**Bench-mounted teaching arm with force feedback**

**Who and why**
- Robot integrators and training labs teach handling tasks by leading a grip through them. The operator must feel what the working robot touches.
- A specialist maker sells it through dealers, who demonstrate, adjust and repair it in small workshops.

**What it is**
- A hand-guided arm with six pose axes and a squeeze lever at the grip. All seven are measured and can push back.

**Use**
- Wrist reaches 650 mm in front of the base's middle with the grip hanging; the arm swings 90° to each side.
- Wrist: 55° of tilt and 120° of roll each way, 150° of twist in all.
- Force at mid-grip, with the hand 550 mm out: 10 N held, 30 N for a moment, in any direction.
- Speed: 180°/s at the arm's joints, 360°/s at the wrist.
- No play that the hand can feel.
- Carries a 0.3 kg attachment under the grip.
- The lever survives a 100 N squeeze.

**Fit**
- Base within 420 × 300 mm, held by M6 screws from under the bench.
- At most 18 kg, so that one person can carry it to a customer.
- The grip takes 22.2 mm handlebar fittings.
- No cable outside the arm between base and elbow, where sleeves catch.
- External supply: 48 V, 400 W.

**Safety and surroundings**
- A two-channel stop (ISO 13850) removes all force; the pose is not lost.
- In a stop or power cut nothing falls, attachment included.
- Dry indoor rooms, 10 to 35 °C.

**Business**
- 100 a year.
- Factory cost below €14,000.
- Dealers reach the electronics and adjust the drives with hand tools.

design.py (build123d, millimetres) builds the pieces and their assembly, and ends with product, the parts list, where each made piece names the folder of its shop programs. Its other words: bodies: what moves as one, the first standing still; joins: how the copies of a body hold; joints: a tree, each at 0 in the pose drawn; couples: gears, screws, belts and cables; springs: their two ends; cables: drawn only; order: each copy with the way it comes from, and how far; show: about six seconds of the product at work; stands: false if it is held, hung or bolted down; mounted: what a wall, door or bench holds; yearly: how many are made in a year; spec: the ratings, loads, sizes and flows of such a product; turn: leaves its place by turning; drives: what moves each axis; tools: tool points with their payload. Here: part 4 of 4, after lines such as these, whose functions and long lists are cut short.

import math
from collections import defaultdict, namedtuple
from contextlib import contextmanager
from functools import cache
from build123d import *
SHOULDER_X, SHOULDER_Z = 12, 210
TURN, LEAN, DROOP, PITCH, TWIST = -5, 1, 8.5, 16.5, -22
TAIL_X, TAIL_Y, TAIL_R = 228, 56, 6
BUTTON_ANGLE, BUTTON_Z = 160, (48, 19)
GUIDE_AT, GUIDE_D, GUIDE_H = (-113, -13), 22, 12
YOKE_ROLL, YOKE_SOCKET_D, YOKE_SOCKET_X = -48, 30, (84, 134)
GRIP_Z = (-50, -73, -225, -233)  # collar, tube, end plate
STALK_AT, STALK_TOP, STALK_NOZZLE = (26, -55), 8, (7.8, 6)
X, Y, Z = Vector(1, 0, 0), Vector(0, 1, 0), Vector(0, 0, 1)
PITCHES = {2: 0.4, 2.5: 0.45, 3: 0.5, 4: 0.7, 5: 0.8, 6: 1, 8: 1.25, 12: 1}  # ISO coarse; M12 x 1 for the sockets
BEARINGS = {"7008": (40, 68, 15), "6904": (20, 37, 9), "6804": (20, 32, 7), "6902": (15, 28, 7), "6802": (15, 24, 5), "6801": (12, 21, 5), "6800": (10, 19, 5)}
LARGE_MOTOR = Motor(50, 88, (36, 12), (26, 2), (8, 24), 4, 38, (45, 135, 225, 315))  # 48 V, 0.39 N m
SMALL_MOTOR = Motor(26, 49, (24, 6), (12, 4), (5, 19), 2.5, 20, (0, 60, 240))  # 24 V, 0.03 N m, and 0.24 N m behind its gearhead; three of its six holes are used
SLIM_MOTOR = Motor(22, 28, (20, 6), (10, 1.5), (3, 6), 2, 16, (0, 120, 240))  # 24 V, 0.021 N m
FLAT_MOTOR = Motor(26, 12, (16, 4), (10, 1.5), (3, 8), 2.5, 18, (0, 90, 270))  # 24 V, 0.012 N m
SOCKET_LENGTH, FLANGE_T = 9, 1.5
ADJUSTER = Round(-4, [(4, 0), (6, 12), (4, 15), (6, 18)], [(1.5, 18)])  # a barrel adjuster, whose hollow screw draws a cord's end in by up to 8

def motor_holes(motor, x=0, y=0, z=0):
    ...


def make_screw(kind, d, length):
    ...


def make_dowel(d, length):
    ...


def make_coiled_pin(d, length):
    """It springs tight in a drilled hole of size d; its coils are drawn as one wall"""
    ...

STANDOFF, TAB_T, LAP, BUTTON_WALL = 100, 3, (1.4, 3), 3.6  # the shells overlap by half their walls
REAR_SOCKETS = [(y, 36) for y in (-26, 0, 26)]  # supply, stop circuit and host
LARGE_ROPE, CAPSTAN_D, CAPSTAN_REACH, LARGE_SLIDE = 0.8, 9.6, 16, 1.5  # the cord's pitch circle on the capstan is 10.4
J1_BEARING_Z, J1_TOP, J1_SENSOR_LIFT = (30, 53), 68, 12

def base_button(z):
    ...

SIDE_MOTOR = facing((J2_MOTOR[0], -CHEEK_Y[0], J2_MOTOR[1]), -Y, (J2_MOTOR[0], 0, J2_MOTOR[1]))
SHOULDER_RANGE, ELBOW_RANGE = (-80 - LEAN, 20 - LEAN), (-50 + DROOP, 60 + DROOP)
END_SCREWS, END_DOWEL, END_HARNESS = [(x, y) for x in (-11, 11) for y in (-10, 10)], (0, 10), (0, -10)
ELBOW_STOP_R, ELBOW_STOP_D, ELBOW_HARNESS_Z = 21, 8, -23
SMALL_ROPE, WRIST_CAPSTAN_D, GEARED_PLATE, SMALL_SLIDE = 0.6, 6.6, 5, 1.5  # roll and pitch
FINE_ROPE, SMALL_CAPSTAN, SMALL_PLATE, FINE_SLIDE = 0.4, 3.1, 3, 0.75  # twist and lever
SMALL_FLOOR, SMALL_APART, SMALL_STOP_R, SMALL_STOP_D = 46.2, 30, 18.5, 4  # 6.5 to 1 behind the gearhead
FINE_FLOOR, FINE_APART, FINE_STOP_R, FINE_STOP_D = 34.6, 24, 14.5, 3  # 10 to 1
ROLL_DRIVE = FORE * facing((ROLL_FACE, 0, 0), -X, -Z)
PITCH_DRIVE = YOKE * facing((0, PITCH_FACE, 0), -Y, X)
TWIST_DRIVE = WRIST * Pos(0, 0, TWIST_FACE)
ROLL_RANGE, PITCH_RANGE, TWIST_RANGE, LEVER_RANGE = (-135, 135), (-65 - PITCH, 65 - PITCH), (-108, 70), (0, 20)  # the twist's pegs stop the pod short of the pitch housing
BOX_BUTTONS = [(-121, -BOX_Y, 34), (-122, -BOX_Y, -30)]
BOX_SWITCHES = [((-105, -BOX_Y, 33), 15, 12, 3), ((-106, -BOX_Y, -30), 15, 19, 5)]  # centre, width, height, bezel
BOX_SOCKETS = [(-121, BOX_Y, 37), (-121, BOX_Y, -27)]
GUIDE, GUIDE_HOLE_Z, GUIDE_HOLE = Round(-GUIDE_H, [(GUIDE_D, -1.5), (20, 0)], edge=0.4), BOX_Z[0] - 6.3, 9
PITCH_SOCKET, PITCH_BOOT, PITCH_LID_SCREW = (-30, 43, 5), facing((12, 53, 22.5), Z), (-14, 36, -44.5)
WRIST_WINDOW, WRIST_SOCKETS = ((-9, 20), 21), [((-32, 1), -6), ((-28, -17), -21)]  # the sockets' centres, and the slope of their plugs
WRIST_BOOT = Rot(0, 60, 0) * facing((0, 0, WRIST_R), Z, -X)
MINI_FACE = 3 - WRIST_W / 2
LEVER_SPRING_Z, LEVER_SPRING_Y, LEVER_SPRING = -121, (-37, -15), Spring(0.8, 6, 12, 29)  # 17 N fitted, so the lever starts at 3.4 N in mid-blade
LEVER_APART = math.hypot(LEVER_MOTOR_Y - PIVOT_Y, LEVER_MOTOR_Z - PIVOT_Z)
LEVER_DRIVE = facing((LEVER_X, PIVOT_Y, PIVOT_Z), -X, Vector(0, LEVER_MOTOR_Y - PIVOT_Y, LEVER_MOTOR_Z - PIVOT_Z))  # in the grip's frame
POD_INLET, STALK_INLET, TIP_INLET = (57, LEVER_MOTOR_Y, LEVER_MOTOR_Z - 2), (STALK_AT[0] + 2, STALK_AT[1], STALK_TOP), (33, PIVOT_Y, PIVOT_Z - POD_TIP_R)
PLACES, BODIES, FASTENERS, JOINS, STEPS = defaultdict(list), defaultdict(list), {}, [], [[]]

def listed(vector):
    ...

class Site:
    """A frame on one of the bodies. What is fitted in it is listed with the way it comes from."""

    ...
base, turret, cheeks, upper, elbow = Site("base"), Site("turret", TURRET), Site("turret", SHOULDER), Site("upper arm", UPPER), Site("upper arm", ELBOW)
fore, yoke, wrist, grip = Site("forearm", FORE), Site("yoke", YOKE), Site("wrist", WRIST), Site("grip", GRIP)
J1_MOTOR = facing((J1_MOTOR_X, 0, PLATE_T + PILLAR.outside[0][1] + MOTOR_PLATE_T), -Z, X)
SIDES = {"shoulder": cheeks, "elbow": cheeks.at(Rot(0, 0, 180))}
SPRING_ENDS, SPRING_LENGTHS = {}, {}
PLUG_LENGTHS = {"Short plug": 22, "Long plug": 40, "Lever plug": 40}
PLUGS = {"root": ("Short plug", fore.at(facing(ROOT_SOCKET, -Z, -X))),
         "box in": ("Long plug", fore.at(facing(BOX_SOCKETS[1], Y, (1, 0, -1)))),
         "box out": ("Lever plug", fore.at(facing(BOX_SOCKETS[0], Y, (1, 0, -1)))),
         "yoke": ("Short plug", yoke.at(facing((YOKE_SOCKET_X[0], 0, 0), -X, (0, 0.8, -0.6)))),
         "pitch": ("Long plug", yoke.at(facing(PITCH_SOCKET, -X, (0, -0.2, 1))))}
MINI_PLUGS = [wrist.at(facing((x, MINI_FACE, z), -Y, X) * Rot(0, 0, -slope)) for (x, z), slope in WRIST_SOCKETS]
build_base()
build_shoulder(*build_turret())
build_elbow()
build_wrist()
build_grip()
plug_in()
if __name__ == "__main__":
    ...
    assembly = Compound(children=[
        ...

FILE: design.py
        *[at * make_screw("Cap", 3, 12) for at in PLACES["Cap screw 3x12"]],  # Cap screw 3x12
        *[at * make_screw("Cap", 3, 14) for at in PLACES["Cap screw 3x14"]],  # Cap screw 3x14
        *[at * make_screw("Cap", 3, 16) for at in PLACES["Cap screw 3x16"]],  # Cap screw 3x16
        *[at * make_screw("Cap", 3, 8) for at in PLACES["Cap screw 3x8"]],  # Cap screw 3x8
        *[at * make_screw("Cap", 4, 16) for at in PLACES["Cap screw 4x16"]],  # Cap screw 4x16
        *[at * make_screw("Cap", 4, 35) for at in PLACES["Cap screw 4x35"]],  # Cap screw 4x35
        *[at * make_screw("Cap", 5, 12) for at in PLACES["Cap screw 5x12"]],  # Cap screw 5x12
        *[at * make_screw("Cap", 5, 14) for at in PLACES["Cap screw 5x14"]],  # Cap screw 5x14
        *[at * make_screw("Cap", 5, 16) for at in PLACES["Cap screw 5x16"]],  # Cap screw 5x16
        *[at * make_coiled_pin(2, 14) for at in PLACES["Coiled pin 2x14"]],  # Coiled pin 2x14
        *[at * make_coiled_pin(2, 16) for at in PLACES["Coiled pin 2x16"]],  # Coiled pin 2x16
        *[at * make_coiled_pin(3, 30) for at in PLACES["Coiled pin 3x30"]],  # Coiled pin 3x30
        *[at * make_coiled_pin(4, 18) for at in PLACES["Coiled pin 4x18"]],  # Coiled pin 4x18
        *[at * make_coiled_pin(4, 24) for at in PLACES["Coiled pin 4x24"]],  # Coiled pin 4x24
        *[at * make_coiled_pin(4, 28) for at in PLACES["Coiled pin 4x28"]],  # Coiled pin 4x28
        *[at * make_coiled_pin(4, 32) for at in PLACES["Coiled pin 4x32"]],  # Coiled pin 4x32
        *[at * make_coiled_pin(5, 50) for at in PLACES["Coiled pin 5x50"]],  # Coiled pin 5x50
        *[at * make_screw("Countersunk", 3, 10) for at in PLACES["Countersunk screw 3x10"]],  # Countersunk screw 3x10
        *[at * make_screw("Countersunk", 3, 8) for at in PLACES["Countersunk screw 3x8"]],  # Countersunk screw 3x8
        *[at * make_screw("Countersunk", 4, 16) for at in PLACES["Countersunk screw 4x16"]],  # Countersunk screw 4x16
        *[at * make_screw("Countersunk", 5, 16) for at in PLACES["Countersunk screw 5x16"]],  # Countersunk screw 5x16
        *[at * make_screw("Countersunk", 5, 20) for at in PLACES["Countersunk screw 5x20"]],  # Countersunk screw 5x20
        *[at * make_screw("Countersunk", 6, 16) for at in PLACES["Countersunk screw 6x16"]],  # Countersunk screw 6x16
        *[at * make_dowel(2, 6) for at in PLACES["Dowel 2x6"]],  # Dowel 2x6
        *[at * make_dowel(3, 12) for at in PLACES["Dowel 3x12"]],  # Dowel 3x12
        *[at * make_dowel(3, 8) for at in PLACES["Dowel 3x8"]],  # Dowel 3x8
        *[at * make_dowel(4, 12) for at in PLACES["Dowel 4x12"]],  # Dowel 4x12
        *[at * make_dowel(4, 16) for at in PLACES["Dowel 4x16"]],  # Dowel 4x16
        *[at * make_dowel(4, 8) for at in PLACES["Dowel 4x8"]],  # Dowel 4x8
        *[at * make_screw("Flanged", 3, 5) for at in PLACES["Flanged screw 3x5"]],  # Flanged screw 3x5
        *[at * make_dowel(3, 16) for at in PLACES["Hardened dowel 3x16"]],  # Hardened dowel 3x16
        *[at * make_dowel(4, 10) for at in PLACES["Hardened dowel 4x10"]],  # Hardened dowel 4x10
        *[at * make_dowel(4, 16) for at in PLACES["Hardened dowel 4x16"]],  # Hardened dowel 4x16
        *[at * make_dowel(6, 24) for at in PLACES["Hardened dowel 6x24"]],  # Hardened dowel 6x24
        *[at * make_dowel(8, 40) for at in PLACES["Hardened dowel 8x40"]],  # Hardened dowel 8x40
        *[at * make_screw("Set", 2, 3) for at in PLACES["Set screw 2x3"]],  # Set screw 2x3
        *[at * make_screw("Set", 3, 10) for at in PLACES["Set screw 3x10"]],  # Set screw 3x10
        *[at * make_screw("Set", 3, 4) for at in PLACES["Set screw 3x4"]],  # Set screw 3x4
        *[at * make_screw("Set", 3, 5) for at in PLACES["Set screw 3x5"]],  # Set screw 3x5
        *[at * make_screw("Set", 3, 6) for at in PLACES["Set screw 3x6"]],  # Set screw 3x6
        *[at * make_screw("Tapping", 2.2, 13) for at in PLACES["Tapping screw 2.2x13"]],  # Tapping screw 2.2x13
        *[at * make_screw("Tapping", 2.2, 6.5) for at in PLACES["Tapping screw 2.2x6.5"]],  # Tapping screw 2.2x6.5
        *[at * make_screw("Tapping", 2.2, 9.5) for at in PLACES["Tapping screw 2.2x9.5"]],  # Tapping screw 2.2x9.5
        *[at * make_screw("Tapping", 2.9, 19) for at in PLACES["Tapping screw 2.9x19"]],  # Tapping screw 2.9x19
        *[at * make_screw("Tapping", 2.9, 32) for at in PLACES["Tapping screw 2.9x32"]],  # Tapping screw 2.9x32
        *[at * make_screw("Tapping", 2.9, 9.5) for at in PLACES["Tapping screw 2.9x9.5"]],  # Tapping screw 2.9x9.5
    ])

# ---------------------------------------------------------------- the product
ALU, STEEL, STAINLESS, NYLON = "aluminium 6061-T6", "mild steel S235", "stainless steel 303", "PA12"
GREY, BLACK, BRIGHT, DARK = "#9a9ea6 paint", "#1b1b1d paint", "aluminium", "#19191b anodised"
MADE = {
    (STEEL, "zinc steel"): ["Base plate"],
    (ALU, BRIGHT): ["Turret housing", "Inner spacer", "Outer spacer", "Stop post", "Pillar", "Motor plate", "Turret drum", "Cheek", "Wheel", "Spring anchor", "Hub spacer", "Shaft spacer",
                    "Pulley", "Tube end", "Elbow fork", "Roll frame", "Roll spacer", "Roll spindle", "Pitch frame", "Pitch spacer", "Pitch shaft", "Grip plug", "End plate", "Sector", "Lever plate", "Cable guide"],
    (ALU, DARK): ["Shoulder hub", "Root block", "Twist frame", "Twist shaft", "Grip collar", "Grip tube"],
    (ALU, GREY): ["Stub"],
    ("aluminium A356", "#e2e1df paint"): ["Yoke"],
    (STAINLESS, "stainless steel"): ["Turret shaft", "Capstan", "Shoulder shaft", "Drive shaft", "Shoulder stop", "Spring pin", "Elbow shaft", "Small capstan", "Wrist capstan"],
    ("alloy steel 42CrMo4", "blackened steel"): ["Rope block"],
    ("phosphor bronze", "bronze"): ["Spring roller"],
    (STAINLESS, "blackened steel"): ["Lever shaft"],
    ("spring steel", "zinc steel"): ["Shoulder spring", "Elbow spring", "Lever spring"],
    ("ABS", BLACK): ["Lower shell", "Upper shell"],
    ("ABS", GREY): ["Dome half"],
    (NYLON, BLACK): ["Pulley guard", "Lever bracket", "Lever", "Pod inner shell", "Pod outer shell"],
    (NYLON, GREY): ["Near liner", "Far liner", "Elbow near cover", "Elbow far cover", "Root cover", "Box near half", "Box far half",
                    "Pitch cover", "Pitch lid", "Wrist near shell", "Wrist far shell"],
    ("acetal (POM)", "#d4560c plastic"): ["Lever cap"],
    ("FR4", "green plastic"): ["Main board", "Wrist board", "Sensor board"],
}


def bought(name, material, finish, grams, **more):
    return {"bought": name, "material": material, "finish": finish, "grams": grams, **more}


def thread(male, d, pitch, start, end):
    return {"male": male, "d": d, "pitch": pitch, "from": listed(start), "to": listed(end)}


def on_axis(male, d, pitch, a, b):
    return [thread(male, d, pitch, Z * a, Z * b)]


def motor_entries(size, motor, name, grams, shaft_grams):
    holes = [thread(False, motor.screw, PITCHES[motor.screw], spot, Vector(spot) - Z * 2.2 * motor.screw) for spot in motor_holes(motor)]
    return {f"{size} motor": bought(name, "steel", "black paint", grams, threads=holes), f"{size} motor shaft": bought(name, "steel", "steel", shaft_grams)}


def button_entries(name, sold_as, body, cap, grams, threads=()):
    return {f"{name} body": bought(sold_as, "stainless steel" if "steel" in body else "PA6", body, grams, threads=list(threads)), f"{name} cap": bought(sold_as, "PC", cap, grams / 30)}


def cord(d, newtons, grams):
    return bought(f"braided Vectran cord {d} mm, pre-stretched, breaks at {newtons} N", "Vectran fibre", "#c8ae6a plastic", grams, flexible=True)


MINI_PLUG = "keyed push-pull elbow plug, size 00, 4 poles, 2 A, with bend relief"
BRAKED_MOTOR = "coreless DC motor 50 mm, 48 V 200 W, 0.39 N m at 4 A, ball bearings for 300 N across the shaft, with 2000-line encoder and spring-applied brake, 24 V 6 W, 0.4 N m"
KEYINGS = {"Socket": "key G, 4 poles of 5 A and 12 of 1 A", "Supply socket": "key A, 2 poles of 15 A", "Stop socket": "key B, 6 poles of 5 A", "Host socket": "key C, 4 poles for USB", "Lever socket": "key D, 6 poles of 5 A"}
BOUGHT = {
    **{f"{ring} ring {number}": {"bought": f"BEARING {number}"} for number in BEARINGS if number != "7008" for ring in ("Outer", "Inner")},
    **{f"{ring} ring 7008": bought("angular contact ball bearing 7008, 40 x 68 x 15", "steel", "steel", grams) for ring, grams in (("Outer", 130), ("Inner", 60))},
    **motor_entries("Large", LARGE_MOTOR, BRAKED_MOTOR, 950, 42),
    "Brake": bought(BRAKED_MOTOR, "steel", "zinc steel", 50),
    **motor_entries("Small", SMALL_MOTOR, "coreless DC motor 26 mm, 24 V 20 W, 0.03 N m at 1 A, with 1000-line encoder and one-stage low-backlash planetary gearhead 9 to 1, 90 % efficient, ball bearings for 200 N across the shaft", 145, 10),
    **motor_entries("Slim", SLIM_MOTOR, "coreless DC motor 22 mm, 24 V 12 W, 0.021 N m at 0.65 A, ball bearings for 50 N across the shaft, with 1000-line encoder", 62, 1.7),
    **motor_entries("Flat", FLAT_MOTOR, "flat coreless DC motor 26 mm, 24 V 5 W, 0.012 N m at 0.4 A, ball bearings, with encoder", 34, 1),
    "Servo drive": bought("DC servo drive 48 V, 5 A continuous and 15 A peak, CAN, with encoder, enable and safe torque-off inputs and an overvoltage shunt", "aluminium", "black paint", 75),
    "Locknut": bought("bearing locknut KM8, M40 x 1.5, self-locking, non-magnetic stainless A4", "stainless steel 316", "stainless steel", 85, threads=on_axis(False, 40, 1.5, 0, 9)),
    "Large ring magnet": bought("ring magnet 40 x 30 x 6, N42, magnetised across", "neodymium", "nickel", 25),
    "Small ring magnet": bought("ring magnet 25 x 18 x 6, N42, magnetised across", "neodymium", "nickel", 10.5),
    "Disc magnet": bought("disc magnet 4 x 2, magnetised across", "neodymium", "nickel", 0.19),
    "Insert": {"bought": "INSERT M4x8"},
    "Standoff": bought("hex standoff M4 x 100, male and female, 7 across flats, aluminium", "aluminium", "aluminium", 11, threads=on_axis(False, 4, 0.7, 0, 10) + on_axis(True, 4, 0.7, STANDOFF, STANDOFF + 8)),
    "Flanged screw 3x5": bought("flanged button head screw M3 x 5, ISO 7380-2, non-magnetic stainless A4, with thread lock", "stainless steel 316", "stainless steel", 0.5, threads=on_axis(True, 3, 0.5, 0, -5)),
    "Clamp nut": {"bought": "ISO4032 M4", "finish": "blackened steel"},
    "Circlip 15": bought("external circlip without lugs, snap ring SW 15", "spring steel", "blackened steel", 0.7, flexible=True),
    "Circlip 12": bought("external circlip without lugs, snap ring SW 12", "spring steel", "blackened steel", 0.4, flexible=True),
    "Spacer 2x3": bought("round spacer M2 x 3, bore 2.2, outside 4, nylon", "PA6", "white plastic", 0.03),
    "Spacer 2x12": bought("round spacer M2 x 12, bore 2.2, outside 4, nylon", "PA6", "white plastic", 0.12),
    "Spacer 3x8": bought("round spacer M3 x 8, bore 3.2, outside 6, nylon", "PA6", "white plastic", 0.18),
    "Bush 6x6": bought("wrapped composite bush 6 x 8 x 6", "steel", "steel", 0.9),
    "Bush 6x3": bought("wrapped composite bush 6 x 8 x 3", "steel", "steel", 0.45),
    "Turret bumper": bought("rubber sleeve 16 x 10 x 14, 90 Shore A", "rubber", "black rubber", 2),
    "Shoulder bumper": bought("rubber sleeve 14 x 10 x 12, 90 Shore A", "rubber", "black rubber", 1.1),
    "Cable bush": bought("slit rubber cable bush 10 x 7 x 4", "rubber", "black rubber", 0.2),
    "Guide bush": bought("nylon cable bush 9 x 8 x 22", "PA6", "white plastic", 0.3),
    "Turret rope": cord(LARGE_ROPE, 900, 0.5), "Wheel rope": cord(LARGE_ROPE, 900, 0.5),
    "Small rope": cord(SMALL_ROPE, 500, 0.1), "Fine rope": cord(FINE_ROPE, 250, 0.03), "Lever rope": cord(FINE_ROPE, 250, 0.01),
    "Cord adjuster": bought("barrel cable adjuster M4 with bell mouth and lock nut, 8 mm of travel", "brass", "nickel", 3, threads=on_axis(True, 4, 0.7, 0, ADJUSTER.start)),
    "Loop rope": bought("stainless wire rope 7 x 19, 1.5 mm, breaks at 1.3 kN: two pairs, pre-stretched and made to length, each with an oval ferrule swaged on both ends", "stainless steel", "stainless steel", 18, flexible=True),
    "Upper tube": bought("roll-wrapped carbon twill tube 50 x 46, cut to length", "carbon fibre", "#262628 plastic", 142),
    "Forearm tube": bought("roll-wrapped carbon twill tube 25 x 22, cut to length", "carbon fibre", "#262628 plastic", 26),
    **button_entries("Power button", "latching steel push button 19 mm with ring lamp, 48 V 3 A", "stainless steel", "chrome", 24, on_axis(True, 19, 1, 0, -15)),
    **button_entries("Enable button", "steel push button 19 mm, 48 V 3 A", "stainless steel", "#55575b plastic", 24, on_axis(True, 19, 1, 0, -15)),
    **button_entries("Green button", "push button 10 mm, green, 24 V 1 A", "black plastic", "#14b068 plastic", 3, on_axis(True, 10, 0.75, 0, -7)),
    **button_entries("Amber button", "push button 10 mm, amber, 24 V 1 A", "black plastic", "#e89a10 plastic", 3, on_axis(True, 10, 0.75, 0, -7)),
    **button_entries("Rocker", "snap-in rocker switch 15 x 12, 24 V 3 A", "black plastic", "#2a2a2c plastic", 3),
    **button_entries("Red button", "snap-in push button 15 x 19, red, 24 V 3 A", "black plastic", "#b3202a plastic", 5),
    "Base button nut": bought("panel nut M19 x 1", "brass", "nickel", 3, threads=on_axis(False, 19, 1, 0, 3)),
    "Box button nut": bought("panel nut M10 x 0.75", "brass", "nickel", 1, threads=on_axis(False, 10, 0.75, 0, 2)),
    **{name: bought(f"push-pull panel socket, size 1, M12 x 1, {keying}", "brass", "chrome", 6, threads=on_axis(True, 12, 1, 0, -SOCKET_LENGTH)) for name, keying in KEYINGS.items()},
    "Socket nut": bought("panel nut M12 x 1", "brass", "nickel", 1, threads=on_axis(False, 12, 1, 0, 2)),
    **{name: bought("push-pull elbow plug, size 1, " + KEYINGS["Lever socket" if name == "Lever plug" else "Socket"], "brass", "chrome", 0.7 * length) for name, length in PLUG_LENGTHS.items()},
    "Mini socket": bought("keyed push-pull panel socket, size 00, M7 x 0.5, 2 A a pole", "brass", "chrome", 2, threads=on_axis(True, 7, 0.5, 0, -9)),
    "Mini socket nut": bought("panel nut M7 x 0.5", "brass", "nickel", 0.5, threads=on_axis(False, 7, 0.5, 0, 2)),
    "Mini plug": bought(MINI_PLUG, "brass", "chrome", 6), "Bend relief": bought(MINI_PLUG, "rubber", "black rubber", 0.7),
    "Pitch boot": bought("rubber cable boot for an 11 mm hole", "rubber", "black rubber", 1),
    "Wrist boot": bought("right-angle rubber cable boot for a 9 mm hole", "rubber", "black rubber", 1.5),
    "Tool socket": bought("gold-plated bulkhead feed-through for an attachment's lead, M6", "brass", "gold", 4, threads=on_axis(True, 6, 1, 0, -6)),
}
PIECES = {name: {"folder": name.lower().replace(" ", "_"), "material": material, "finish": finish} for (material, finish), names in MADE.items() for name in names} | BOUGHT | FASTENERS
PIECES["Tapping screw 2.2x13"]["finish"] = "zinc steel"
PIECES["Turret shaft"]["threads"] = on_axis(True, 40, 1.5, J1_BEARING_Z[0] - 9, J1_BEARING_Z[0])

Axle = namedtuple("Axle", "name on moves site way range")
AXES = [Axle("turn", "base", "turret", turret, Z, (-100 - TURN, 100 - TURN)),
        Axle("shoulder", "turret", "upper arm", cheeks, Y, SHOULDER_RANGE),
        Axle("elbow", "upper arm", "forearm", elbow, Y, ELBOW_RANGE),
        Axle("roll", "forearm", "yoke", fore, -X, ROLL_RANGE),
        Axle("pitch", "yoke", "wrist", yoke, Y, PITCH_RANGE),
        Axle("twist", "wrist", "grip", wrist, Z, TWIST_RANGE),
        Axle("lever", "grip", "lever", grip.at(LEVER_DRIVE), -Z, LEVER_RANGE),
        Axle("elbow wheel", "upper arm", "elbow wheel", cheeks, Y, None),
        Axle("turret rotor", "base", "turret rotor", base.at(J1_MOTOR), -Z, None),
        Axle("shoulder rotor", "turret", "shoulder rotor", SIDES["shoulder"].at(SIDE_MOTOR), -Z, None),
        Axle("elbow rotor", "turret", "elbow rotor", SIDES["elbow"].at(SIDE_MOTOR), Z, None),
        Axle("roll rotor", "forearm", "roll rotor", Site("forearm", ROLL_DRIVE * Pos(SMALL_APART, 0, 0)), Z, None),
        Axle("pitch rotor", "yoke", "pitch rotor", Site("yoke", PITCH_DRIVE * Pos(SMALL_APART, 0, 0)), -Z, None),
        Axle("twist rotor", "wrist", "twist rotor", Site("wrist", TWIST_DRIVE * Pos(FINE_APART, 0, 0)), Z, None),
        Axle("lever rotor", "grip", "lever rotor", grip.at(LEVER_DRIVE * Pos(LEVER_APART, 0, 0)), -Z, None)]
ROPES = [("turret rotor", "turn", "Capstan-1", "Turret drum-1", "Turret rope-1"),
         ("shoulder rotor", "shoulder", "Capstan-2", "Wheel-1", "Wheel rope-1"),
         ("elbow wheel", "elbow", "Pulley-1", "Pulley-2", "Loop rope-1"),
         ("elbow rotor", "elbow wheel", "Capstan-3", "Wheel-2", "Wheel rope-2"),
         ("roll rotor", "roll", "Wrist capstan-1", "Roll spindle-1", "Small rope-1"),
         ("pitch rotor", "pitch", "Wrist capstan-2", "Pitch shaft-1", "Small rope-2"),
         ("twist rotor", "twist", "Small capstan-1", "Twist shaft-1", "Fine rope-1"),
         ("lever rotor", "lever", "Flat motor shaft-1", "Sector-1", "Lever rope-1")]
# No torque is more than motor and ratio give, less 5 % for the cord. The two springs carry the arm's own weight to within 0.8 N m a motor.
# Without power the brakes hold 5.9 N m at shoulder and elbow, where that rest and the payload ask 2.5 at most.
DRIVES = [("turn", "Large", 1, 6.7, 22, 180), ("shoulder", "Large", 2, 5.5, 17.5, 180), ("elbow", "Large", 3, 5.5, 14, 180),
          ("roll", "Small", 1, 1.5, 3, 360), ("pitch", "Small", 2, 1.5, 3, 360), ("twist", "Slim", 1, 0.2, 0.6, 360), ("lever", "Flat", 1, 0.35, 1, 180)]


def cable(d, *points):
    """A cable through (site, x, y, z); at each point it heads from the point before to the one after."""
    spots = [Vector(site.point(*spot)) for site, *spot in points]
    ways = [(b - a).normalized() for a, b in zip(spots[:1] + spots, spots[1:] + spots[-1:])]
    return {"d": d, "finish": "black rubber", "through": [[site.body, listed(spot), listed(way)] for (site, *_), spot, way in zip(points, spots, ways)]}


def run(site, *spots):
    return [(site, *spot) for spot in spots]


def outlet(name, *reach):
    piece, site = PLUGS[name]
    return [(site, x, 0, FLANGE_T + PLUG_LENGTHS[piece] - 7) for x in reach]


def up_the_shaft(x, y):
    return run(base, (x, y, 28), (x, y, 55)) + run(turret, (x, y, 80))


def up_the_arm(x, y):
    """From the turret's shaft to the elbow's fork, at x and y from the middle of the harness's holes."""
    low, high = END_HARNESS[1] + y, -END_HARNESS[1] + y
    return run(turret, (SHOULDER_X + x, y - 1, 112), (SHOULDER_X + x, y - 6, 158)) + run(cheeks, (x, low, -33), (x, low, -20)) + run(upper, (x, low, 20), (x, low, 45), (x, low + 2, 150), (x, high - 2, 240), (x, high, 330), (x, high, 358))


# Supply rails
#   48 V, 8.3 A: outside 400 W supply, supply socket, 10 A fuse on the main board, and on to the three servo drives, which chop it to 4 A a motor, and to 13 A for a moment.
#   24 V, 5 A, and 5 V, 2 A: converters on the main board, which the power button switches on. Main and wrist board make their 3.3 V from them.
#   24 V safe, 4 A: behind two force-guided stop relays in series; it feeds the brakes, the drives' torque-off inputs and, by the arm's power cable, the wrist's bridges.
#   In a stop the drives keep their 48 V and the boards their 5 V, so encoders and sensors stay live. Sockets for different uses have different keys.
# Drivers and inputs
#   Turn, shoulder and elbow motors with their encoders: one servo drive each, by a 5 mm cable; the drives hang on the main board's CAN bus.
#   Their brakes, 0.25 A each: a transistor and three plugs on the main board, by a 2 mm lead each.
#   Roll, pitch, twist and lever motors with their encoders: four H-bridges with current outputs on the wrist board, limited to 2, 2, 2 and 1.1 A, by the roll leads, the forearm cable with the two braided loops, and the straight cable.
#   Angle sensors of turn, shoulder, elbow wheel and elbow: SPI on the main board; those of roll, pitch, twist and lever: SPI on the wrist board, which talks RS-485 through the arm's bus cable, with a TVS array at each end.
#   Box buttons: inputs of the wrist board. Host: USB at the host socket. There is no fan.
#   Stop: an outside two-channel button at the stop socket, behind a 0.5 A fuse, breaks both relay coils. They pull in again only on the enable button, and only if the controller has seen both open.
#   An outside hold-to-run pedal at the same socket is an input of the main board; without it the drives give no force.
CABLES = [
    *[cable(5, *run(base, (TAIL_X - SOCKET_LENGTH, y, z), (205, 0.8 * y, z), (180, 0.65 * y, z), *end))
      for (y, z), end in zip(REAR_SOCKETS, ([(150, -17, 38), (137, -24, 42), (132, -30, 32)], [(146, -6, 35), (135, -9, 22)], [(150, 20, 36), (126, 38, 36), (117, 47, 22)]))],
    *[cable(3, *run(base, tuple((base_button(z) * Pos(0, 0, -28.5)).position), (-85, 46, (z + 46) / 2), (-30, 56 + z / 12, 42), (30, 52 + z / 12, 42), (84, 46 + z / 24, 34), (96 + z / 24, 47, 22))) for z in BUTTON_Z],
    cable(5, *run(base, (90.5, -51, 20), (88, -66, 26), (70, -86, 42), (50, -96, 30))),
    cable(5, *run(base, (102.5, -51, 20), (104, -64, 30), (102, -50, 46), (98, 0, 46), (94, 50, 46), (68, 84, 44), (50, 96, 30))),
    cable(5, *run(base, (78.5, -51, 20), (74, -61, 28), (58, -58, 44), (20, -58, 48), (-40, -56, 46), (-84, -44, 44), (-100, -30, 30))),
    cable(3, *run(base, (82, 47, 22), (76, 55, 34), (52, 68, 38), (36, 72, 30))),
    cable(3, *run(base, (22, 72, 30), (8, 66, 37), (-30, 58, 36), (-66, 26, 37), (-76, -2, 30))),
    cable(3, *run(base, (-76, -16, 30), (-68, -34, 38), (-30, -58, 38), (8, -66, 37), (22, -72, 30))),
    cable(5, *run(base, (48, -72, 30), (66, -68, 50), (104, -58, 64), (123, -47, 90), (131, -34, 118), (136, -27, 160), (143, -20, 186), (153, -12.5, 191))),
    cable(5, *run(base, (48, 72, 30), (54, 52, 36), (54, 22, 26), (44, 8, 13), (18, 6, 9), (6, 6, 15)), *up_the_shaft(1, 6), *run(turret, (2, 10, 89), (1, 22, 93), (-6, 30, 96))),
    cable(5, *run(base, (-76, -26, 30), (-64, -18, 32), (-54, -11, 18), (-40, -10.2, 11), (-16, -8, 11), (-6, -5.5, 16)), *up_the_shaft(-4, -5), *run(turret, (2, -8, 89), (16, -20, 92), (29, -30, 97))),
    cable(2, *run(base, (81, -36, 22), (86, -38, 40), (108, -48, 66), (120, -41, 92), (128, -29, 118), (133, -22, 160), (141, -17, 194), (153, -9.5, 204))),
    cable(2, *run(base, (89, -36, 22), (84, -26, 36), (66, 0, 34), (48, 9, 21), (22, 11, 14), (2, 9, 13)), *up_the_shaft(-4, 7.5), *run(turret, (-2, 14, 87), (0, 28, 88), (-3, 48, 90), (-14, 68, 101))),
    cable(2, *run(base, (73, -36, 22), (69, -27, 32), (58, -12, 28), (44, -10, 22), (22, -11, 13), (2, -9, 13)), *up_the_shaft(-8.5, -1), *run(turret, (-2, -14, 88), (20, -30, 88), (27, -48, 90), (38, -68, 101))),
    cable(2.5, *run(base, (-29, -7, 16.5), (-34, -10, 20), (-46, -2, 22.5), (-56, 24, 24), (-40, 46, 28), (10, 50, 30), (56, 41, 30), (67, 38, 20))),

    *[cable(2.5, *run(side, (0, -54, -34), (18, -54, -37), (33, -48, -44), (31, -40, -62), (14, -22, -70), (1, -9, -90), (0, -8, -114)), *up_the_shaft(x, y)[::-1], *run(base, (12, y, 10), (48, y, 18), (60, (y + plug) / 2, 28), (67, plug, 20)))
      for side, x, y, plug in ((SIDES["shoulder"], 3, -8, 27.5), (SIDES["elbow"], -6, 3, 17))],
    # The arm's power and bus cables end in a loop in the root cover, which gives the 20 that the elbow's range takes.
    *[cable(4, *run(base, (67, plug, 26), (60, plug / 2, 29), (48, y, 20), (26, y, 11), (x + 3, y, 13)), *up_the_shaft(x, y), *up_the_arm(side, -1), *run(elbow, (side, 10.5, -28), (side, 16, -23.8), (side, 23, ELBOW_HARNESS_Z)),
            *run(fore, (side - 2, -8, -38), (-2, 3, -36 - side), (-9, 13, -34 - side), (-21, 13, -31 - side), (-30, 3, -29 - side), (-30, -10, -27 - side), (-20, -16, -27 - side), (side - 15, -6, -29), (side - 15, 0, -38)))
      for plug, x, y, side in ((-3, 7, -3, 2.1), (7, 2.5, 1, -2.1))],
    cable(2.5, *run(base, (79, -1, 20), (72, 2, 34), (58, 4, 33), (48, 4, 23), (24, 3, 14), (10, 4, 14.5)), *up_the_shaft(7, 4), *up_the_arm(0, 2.2), *run(elbow, (5, 16, -31), (14, 16, -29), (26, 10, -25), (30, -10, -16), (22, -18.5, -7), (13, -19.5, -3))),
    cable(8, *outlet("root", 20, 27), *run(fore, (-62, 14, -63), (-78, 38, -61), (-92, 58, -56)), *outlet("box in", 27, 20)),
    # The lever motor's cable slides in its guide. A springy coil behind the box pays out 150 and draws it back
    cable(7, *outlet("box out", 20, 27), *run(fore, (-84, 66, -6), (-62, 70, -30), (-30, 74, -37), (-2, 74, -16), (-2, 70, 16), (-26, 64, 37), (-56, 58, 32), (-73, 54, 6), (-70, 48, -24), (-62, 30, -46), (-66, 4, -53), (-84, -11, -53), (GUIDE_AT[0] + 11, GUIDE_AT[1], GUIDE_HOLE_Z), (GUIDE_AT[0] - 11, GUIDE_AT[1], GUIDE_HOLE_Z), (-155, -18, -52.5), (-255, -41, -53)),
          *run(grip, (POD_INLET[0] + 12, POD_INLET[1] + 2, POD_INLET[2] + 3), POD_INLET, (48, POD_INLET[1], POD_INLET[2]))),
    *[cable(3, *run(fore, (x, y - SOCKET_LENGTH, z), (x + 2, 18.5, z), (x + 10, 17.5, z), plug)) for (x, y, z), plug in zip(BOX_SOCKETS, ((-88, 17, 24), (-103, 16, -24)))],
    *[cable(1.2, *run(fore, (x + pin, -17, z), (x + pin + 3, -12, z + 3), (pin - 96, 4, 38), (pin / 2 - 94, 18, 37.5))) for x, _, z in (BOX_BUTTONS[0], BOX_SWITCHES[0][0]) for pin in (-2, 2)],
    *[cable(1.2, *run(fore, (x + pin, -17, z), (x + pin + 4, -15.5, z + 6), (pin - 90, -21, -14), (pin - 86, -21, 10), (pin - 86, -8, 24), (pin / 2 - 93, 18, 37.5))) for x, _, z in (BOX_BUTTONS[1], BOX_SWITCHES[1][0]) for pin in (-2, 2)],
    cable(3, *run(fore, (-60, 13, -31), (-66, 15.3, -31), (-76, 15.3, -30), (-83, 15.5, -24))),
    cable(2, *run(fore, (-76, 15.3, -30), (-77, 19, -22), (-77, 20, -10), (-77, 20, 10), (-79, 18, 24), (-83, 17.5, 30.5))),
    cable(2.5, *run(fore, (-125, 0, 27), (-123, 4, 38), (-112, 8, 36), (-92, 11, 33), (-84, 18, 30.5))),
    cable(6, *run(fore, (-101, 16, 26), (-92, 8, 32), (-82, 1, 26), (-80.5, 0, 13), (-82, 0, 4), (-89, 0, 0.5), (-115, 0, 0)), *run(yoke, (235, 0, 0), (160, 0, 0), (YOKE_SOCKET_X[0] + SOCKET_LENGTH, 0, 0))),
    cable(9, *outlet("yoke", 20, 25), *run(yoke, (84, 31, -16), (106, 33, -6), (126, 29, 17), (138, 30, 47), (132, 34, 85), (115, 38, 128), (94, 42, 150), (68, 46, 137), (46, 49, 101), (26, 52, 67), (13, 53, 40), (12, 53, 20))),
    cable(3, *run(yoke, (12, 53, 20), (17, 55, 17), (17, 58.3, 9), (13.5, 60, 2), (13, 70, 0), (13, 90, 0), (18.5, 98, 0))),
    cable(2.5, *run(yoke, (12, 53, 19), (6, 46, 19), (-8, 38, 20), (-19, 36, 4), (-14, 36, -24), (0, 34.5, -27))),
    cable(4, *run(yoke, (11, 52, 19), (4, 44.5, 20), (-10, 44, 16), (-18, 43, 8), (PITCH_SOCKET[0] + SOCKET_LENGTH, *PITCH_SOCKET[1:]))),
    cable(9, *outlet("pitch", 20, 26), *run(yoke, (-59, 38, 52), (-45, 35, 73), (-24, 28, 81), (-2, 20, 78), (20, 11, 66)), *run(wrist.at(WRIST_BOOT), (34, 0, 4), (20, 0, 5.5))),
    cable(3, *run(wrist.at(WRIST_BOOT), (0, 0, -3)), *run(wrist, (30, 11, 16), (28, 16, 8), (29, 16, -5), (28, 10, -20))),
    cable(2.5, *run(wrist.at(WRIST_BOOT), (0, 0, -2)), *run(wrist, (28, -6, 27), (8, -6, 35), (-16, -6, 33), (-26, -3, 22))),
    *[cable(2.5, *run(wrist.at(WRIST_BOOT), (0, 0, -2)), *run(wrist, (28, -13, 18), (14, -16, 6), (-14, -14, z / 2), (x + 4, -5, z), (x, MINI_FACE + 9, z))) for (x, z), _ in WRIST_SOCKETS],
    cable(3, (MINI_PLUGS[0], 54, 0, 6.7), *run(wrist, (35, -28, 11), (52, -30, 17), (66, -34, 25), (65, -40, 33), (48, -44, 35), (24, -46, 32), (8, -46, 24), (10, -40, 14), (30, -36, 10), (55, -38, 13), (68, -44, 21), (65, -50, 30), (42, -56, 32), (18, -60, 26)),
          *run(grip, (STALK_INLET[0], STALK_INLET[1], STALK_TOP + 9), STALK_INLET, (29, -55, -20), (35, -66, -45), (36, -54, -76), (37, -41, -96))),
    cable(3, (MINI_PLUGS[1], 54, 0, 6.7), *run(grip, (34, -28, -2), (15, -45, -9), (10, -72, -19), (9, -88, -42), (13, -89, -75), (19, -70, -106), (26, -52, -128), (32, -41, -126), TIP_INLET, (35, -38, -113))),
]

product = {
    "name": "Hand-guided teaching arm with force feedback",
    "yearly": 100,
    "pieces": PIECES,
    "bodies": dict(BODIES),
    "joins": JOINS,
    "joints": [{"name": a.name, "type": "hinge", "on": a.on, "moves": a.moves, "at": a.site.point(0, 0, 0), "axis": a.site.way(a.way)} | ({"range": list(a.range)} if a.range else {}) for a in AXES],
    "couples": [{"follows": follows, "drive": drive, "between": [small, large], "belt": belt} for follows, drive, small, large, belt in ROPES],
    "drives": [{"joint": joint, "by": [f"{size} motor-{n}", f"{size} motor shaft-{n}"], "rated": rated, "peak": peak, "speed": speed, "brake": size == "Large"} | ({"with": "shoulder"} if joint == "elbow" else {})
               for joint, size, n, rated, peak, speed in DRIVES],
    "springs": [{"copy": "Shoulder spring-1", "from": ["turret", SPRING_ENDS["shoulder"][0]], "to": ["upper arm", SPRING_ENDS["shoulder"][1]]},
                {"copy": "Elbow spring-1", "from": ["turret", SPRING_ENDS["elbow"][0]], "to": ["elbow wheel", SPRING_ENDS["elbow"][1]]},
                {"copy": "Lever spring-1", "from": ["lever", grip.point(0, LEVER_SPRING_Y[0], LEVER_SPRING_Z)], "to": ["grip", grip.point(0, LEVER_SPRING_Y[1], LEVER_SPRING_Z)]}],
    "tools": [{"on": "End plate-1", "at": grip.point(0, 0, GRIP_Z[3]), "payload_kg": 0.3}],
    "cables": CABLES,
    "order": STEPS[0],
    "show": [{"move": {"turn": 35, "shoulder": -30, "elbow": 15, "pitch": -10}, "seconds": 1.4},
             {"move": {"lever": 20, "twist": 45}, "seconds": 0.7},
             {"move": {"turn": -10, "shoulder": -10, "elbow": 40, "roll": 25, "pitch": -40}, "seconds": 1.2},
             {"move": {"turn": -45, "shoulder": -35, "elbow": 20, "roll": -25, "pitch": -5, "twist": -60}, "seconds": 1.3},
             {"move": {"lever": 0}, "seconds": 0.4},
             {"move": {"turn": 0, "shoulder": 0, "elbow": 0, "roll": 0, "pitch": 0, "twist": 0}, "seconds": 1.4}],
    "stands": False,
    "mounted": ["Base plate-1"],
    "spec": {"grams": 14000, "volts": 48, "watts": 400,
             "loads": [{"on": "Grip tube-1", "newtons": 30, "way": listed(way), "at": grip.point(0, 0, sum(GRIP_Z[1:3]) / 2)} for way in (X, Y, -Z)] + [{"joint": "lever", "newtons": 100}]},
}
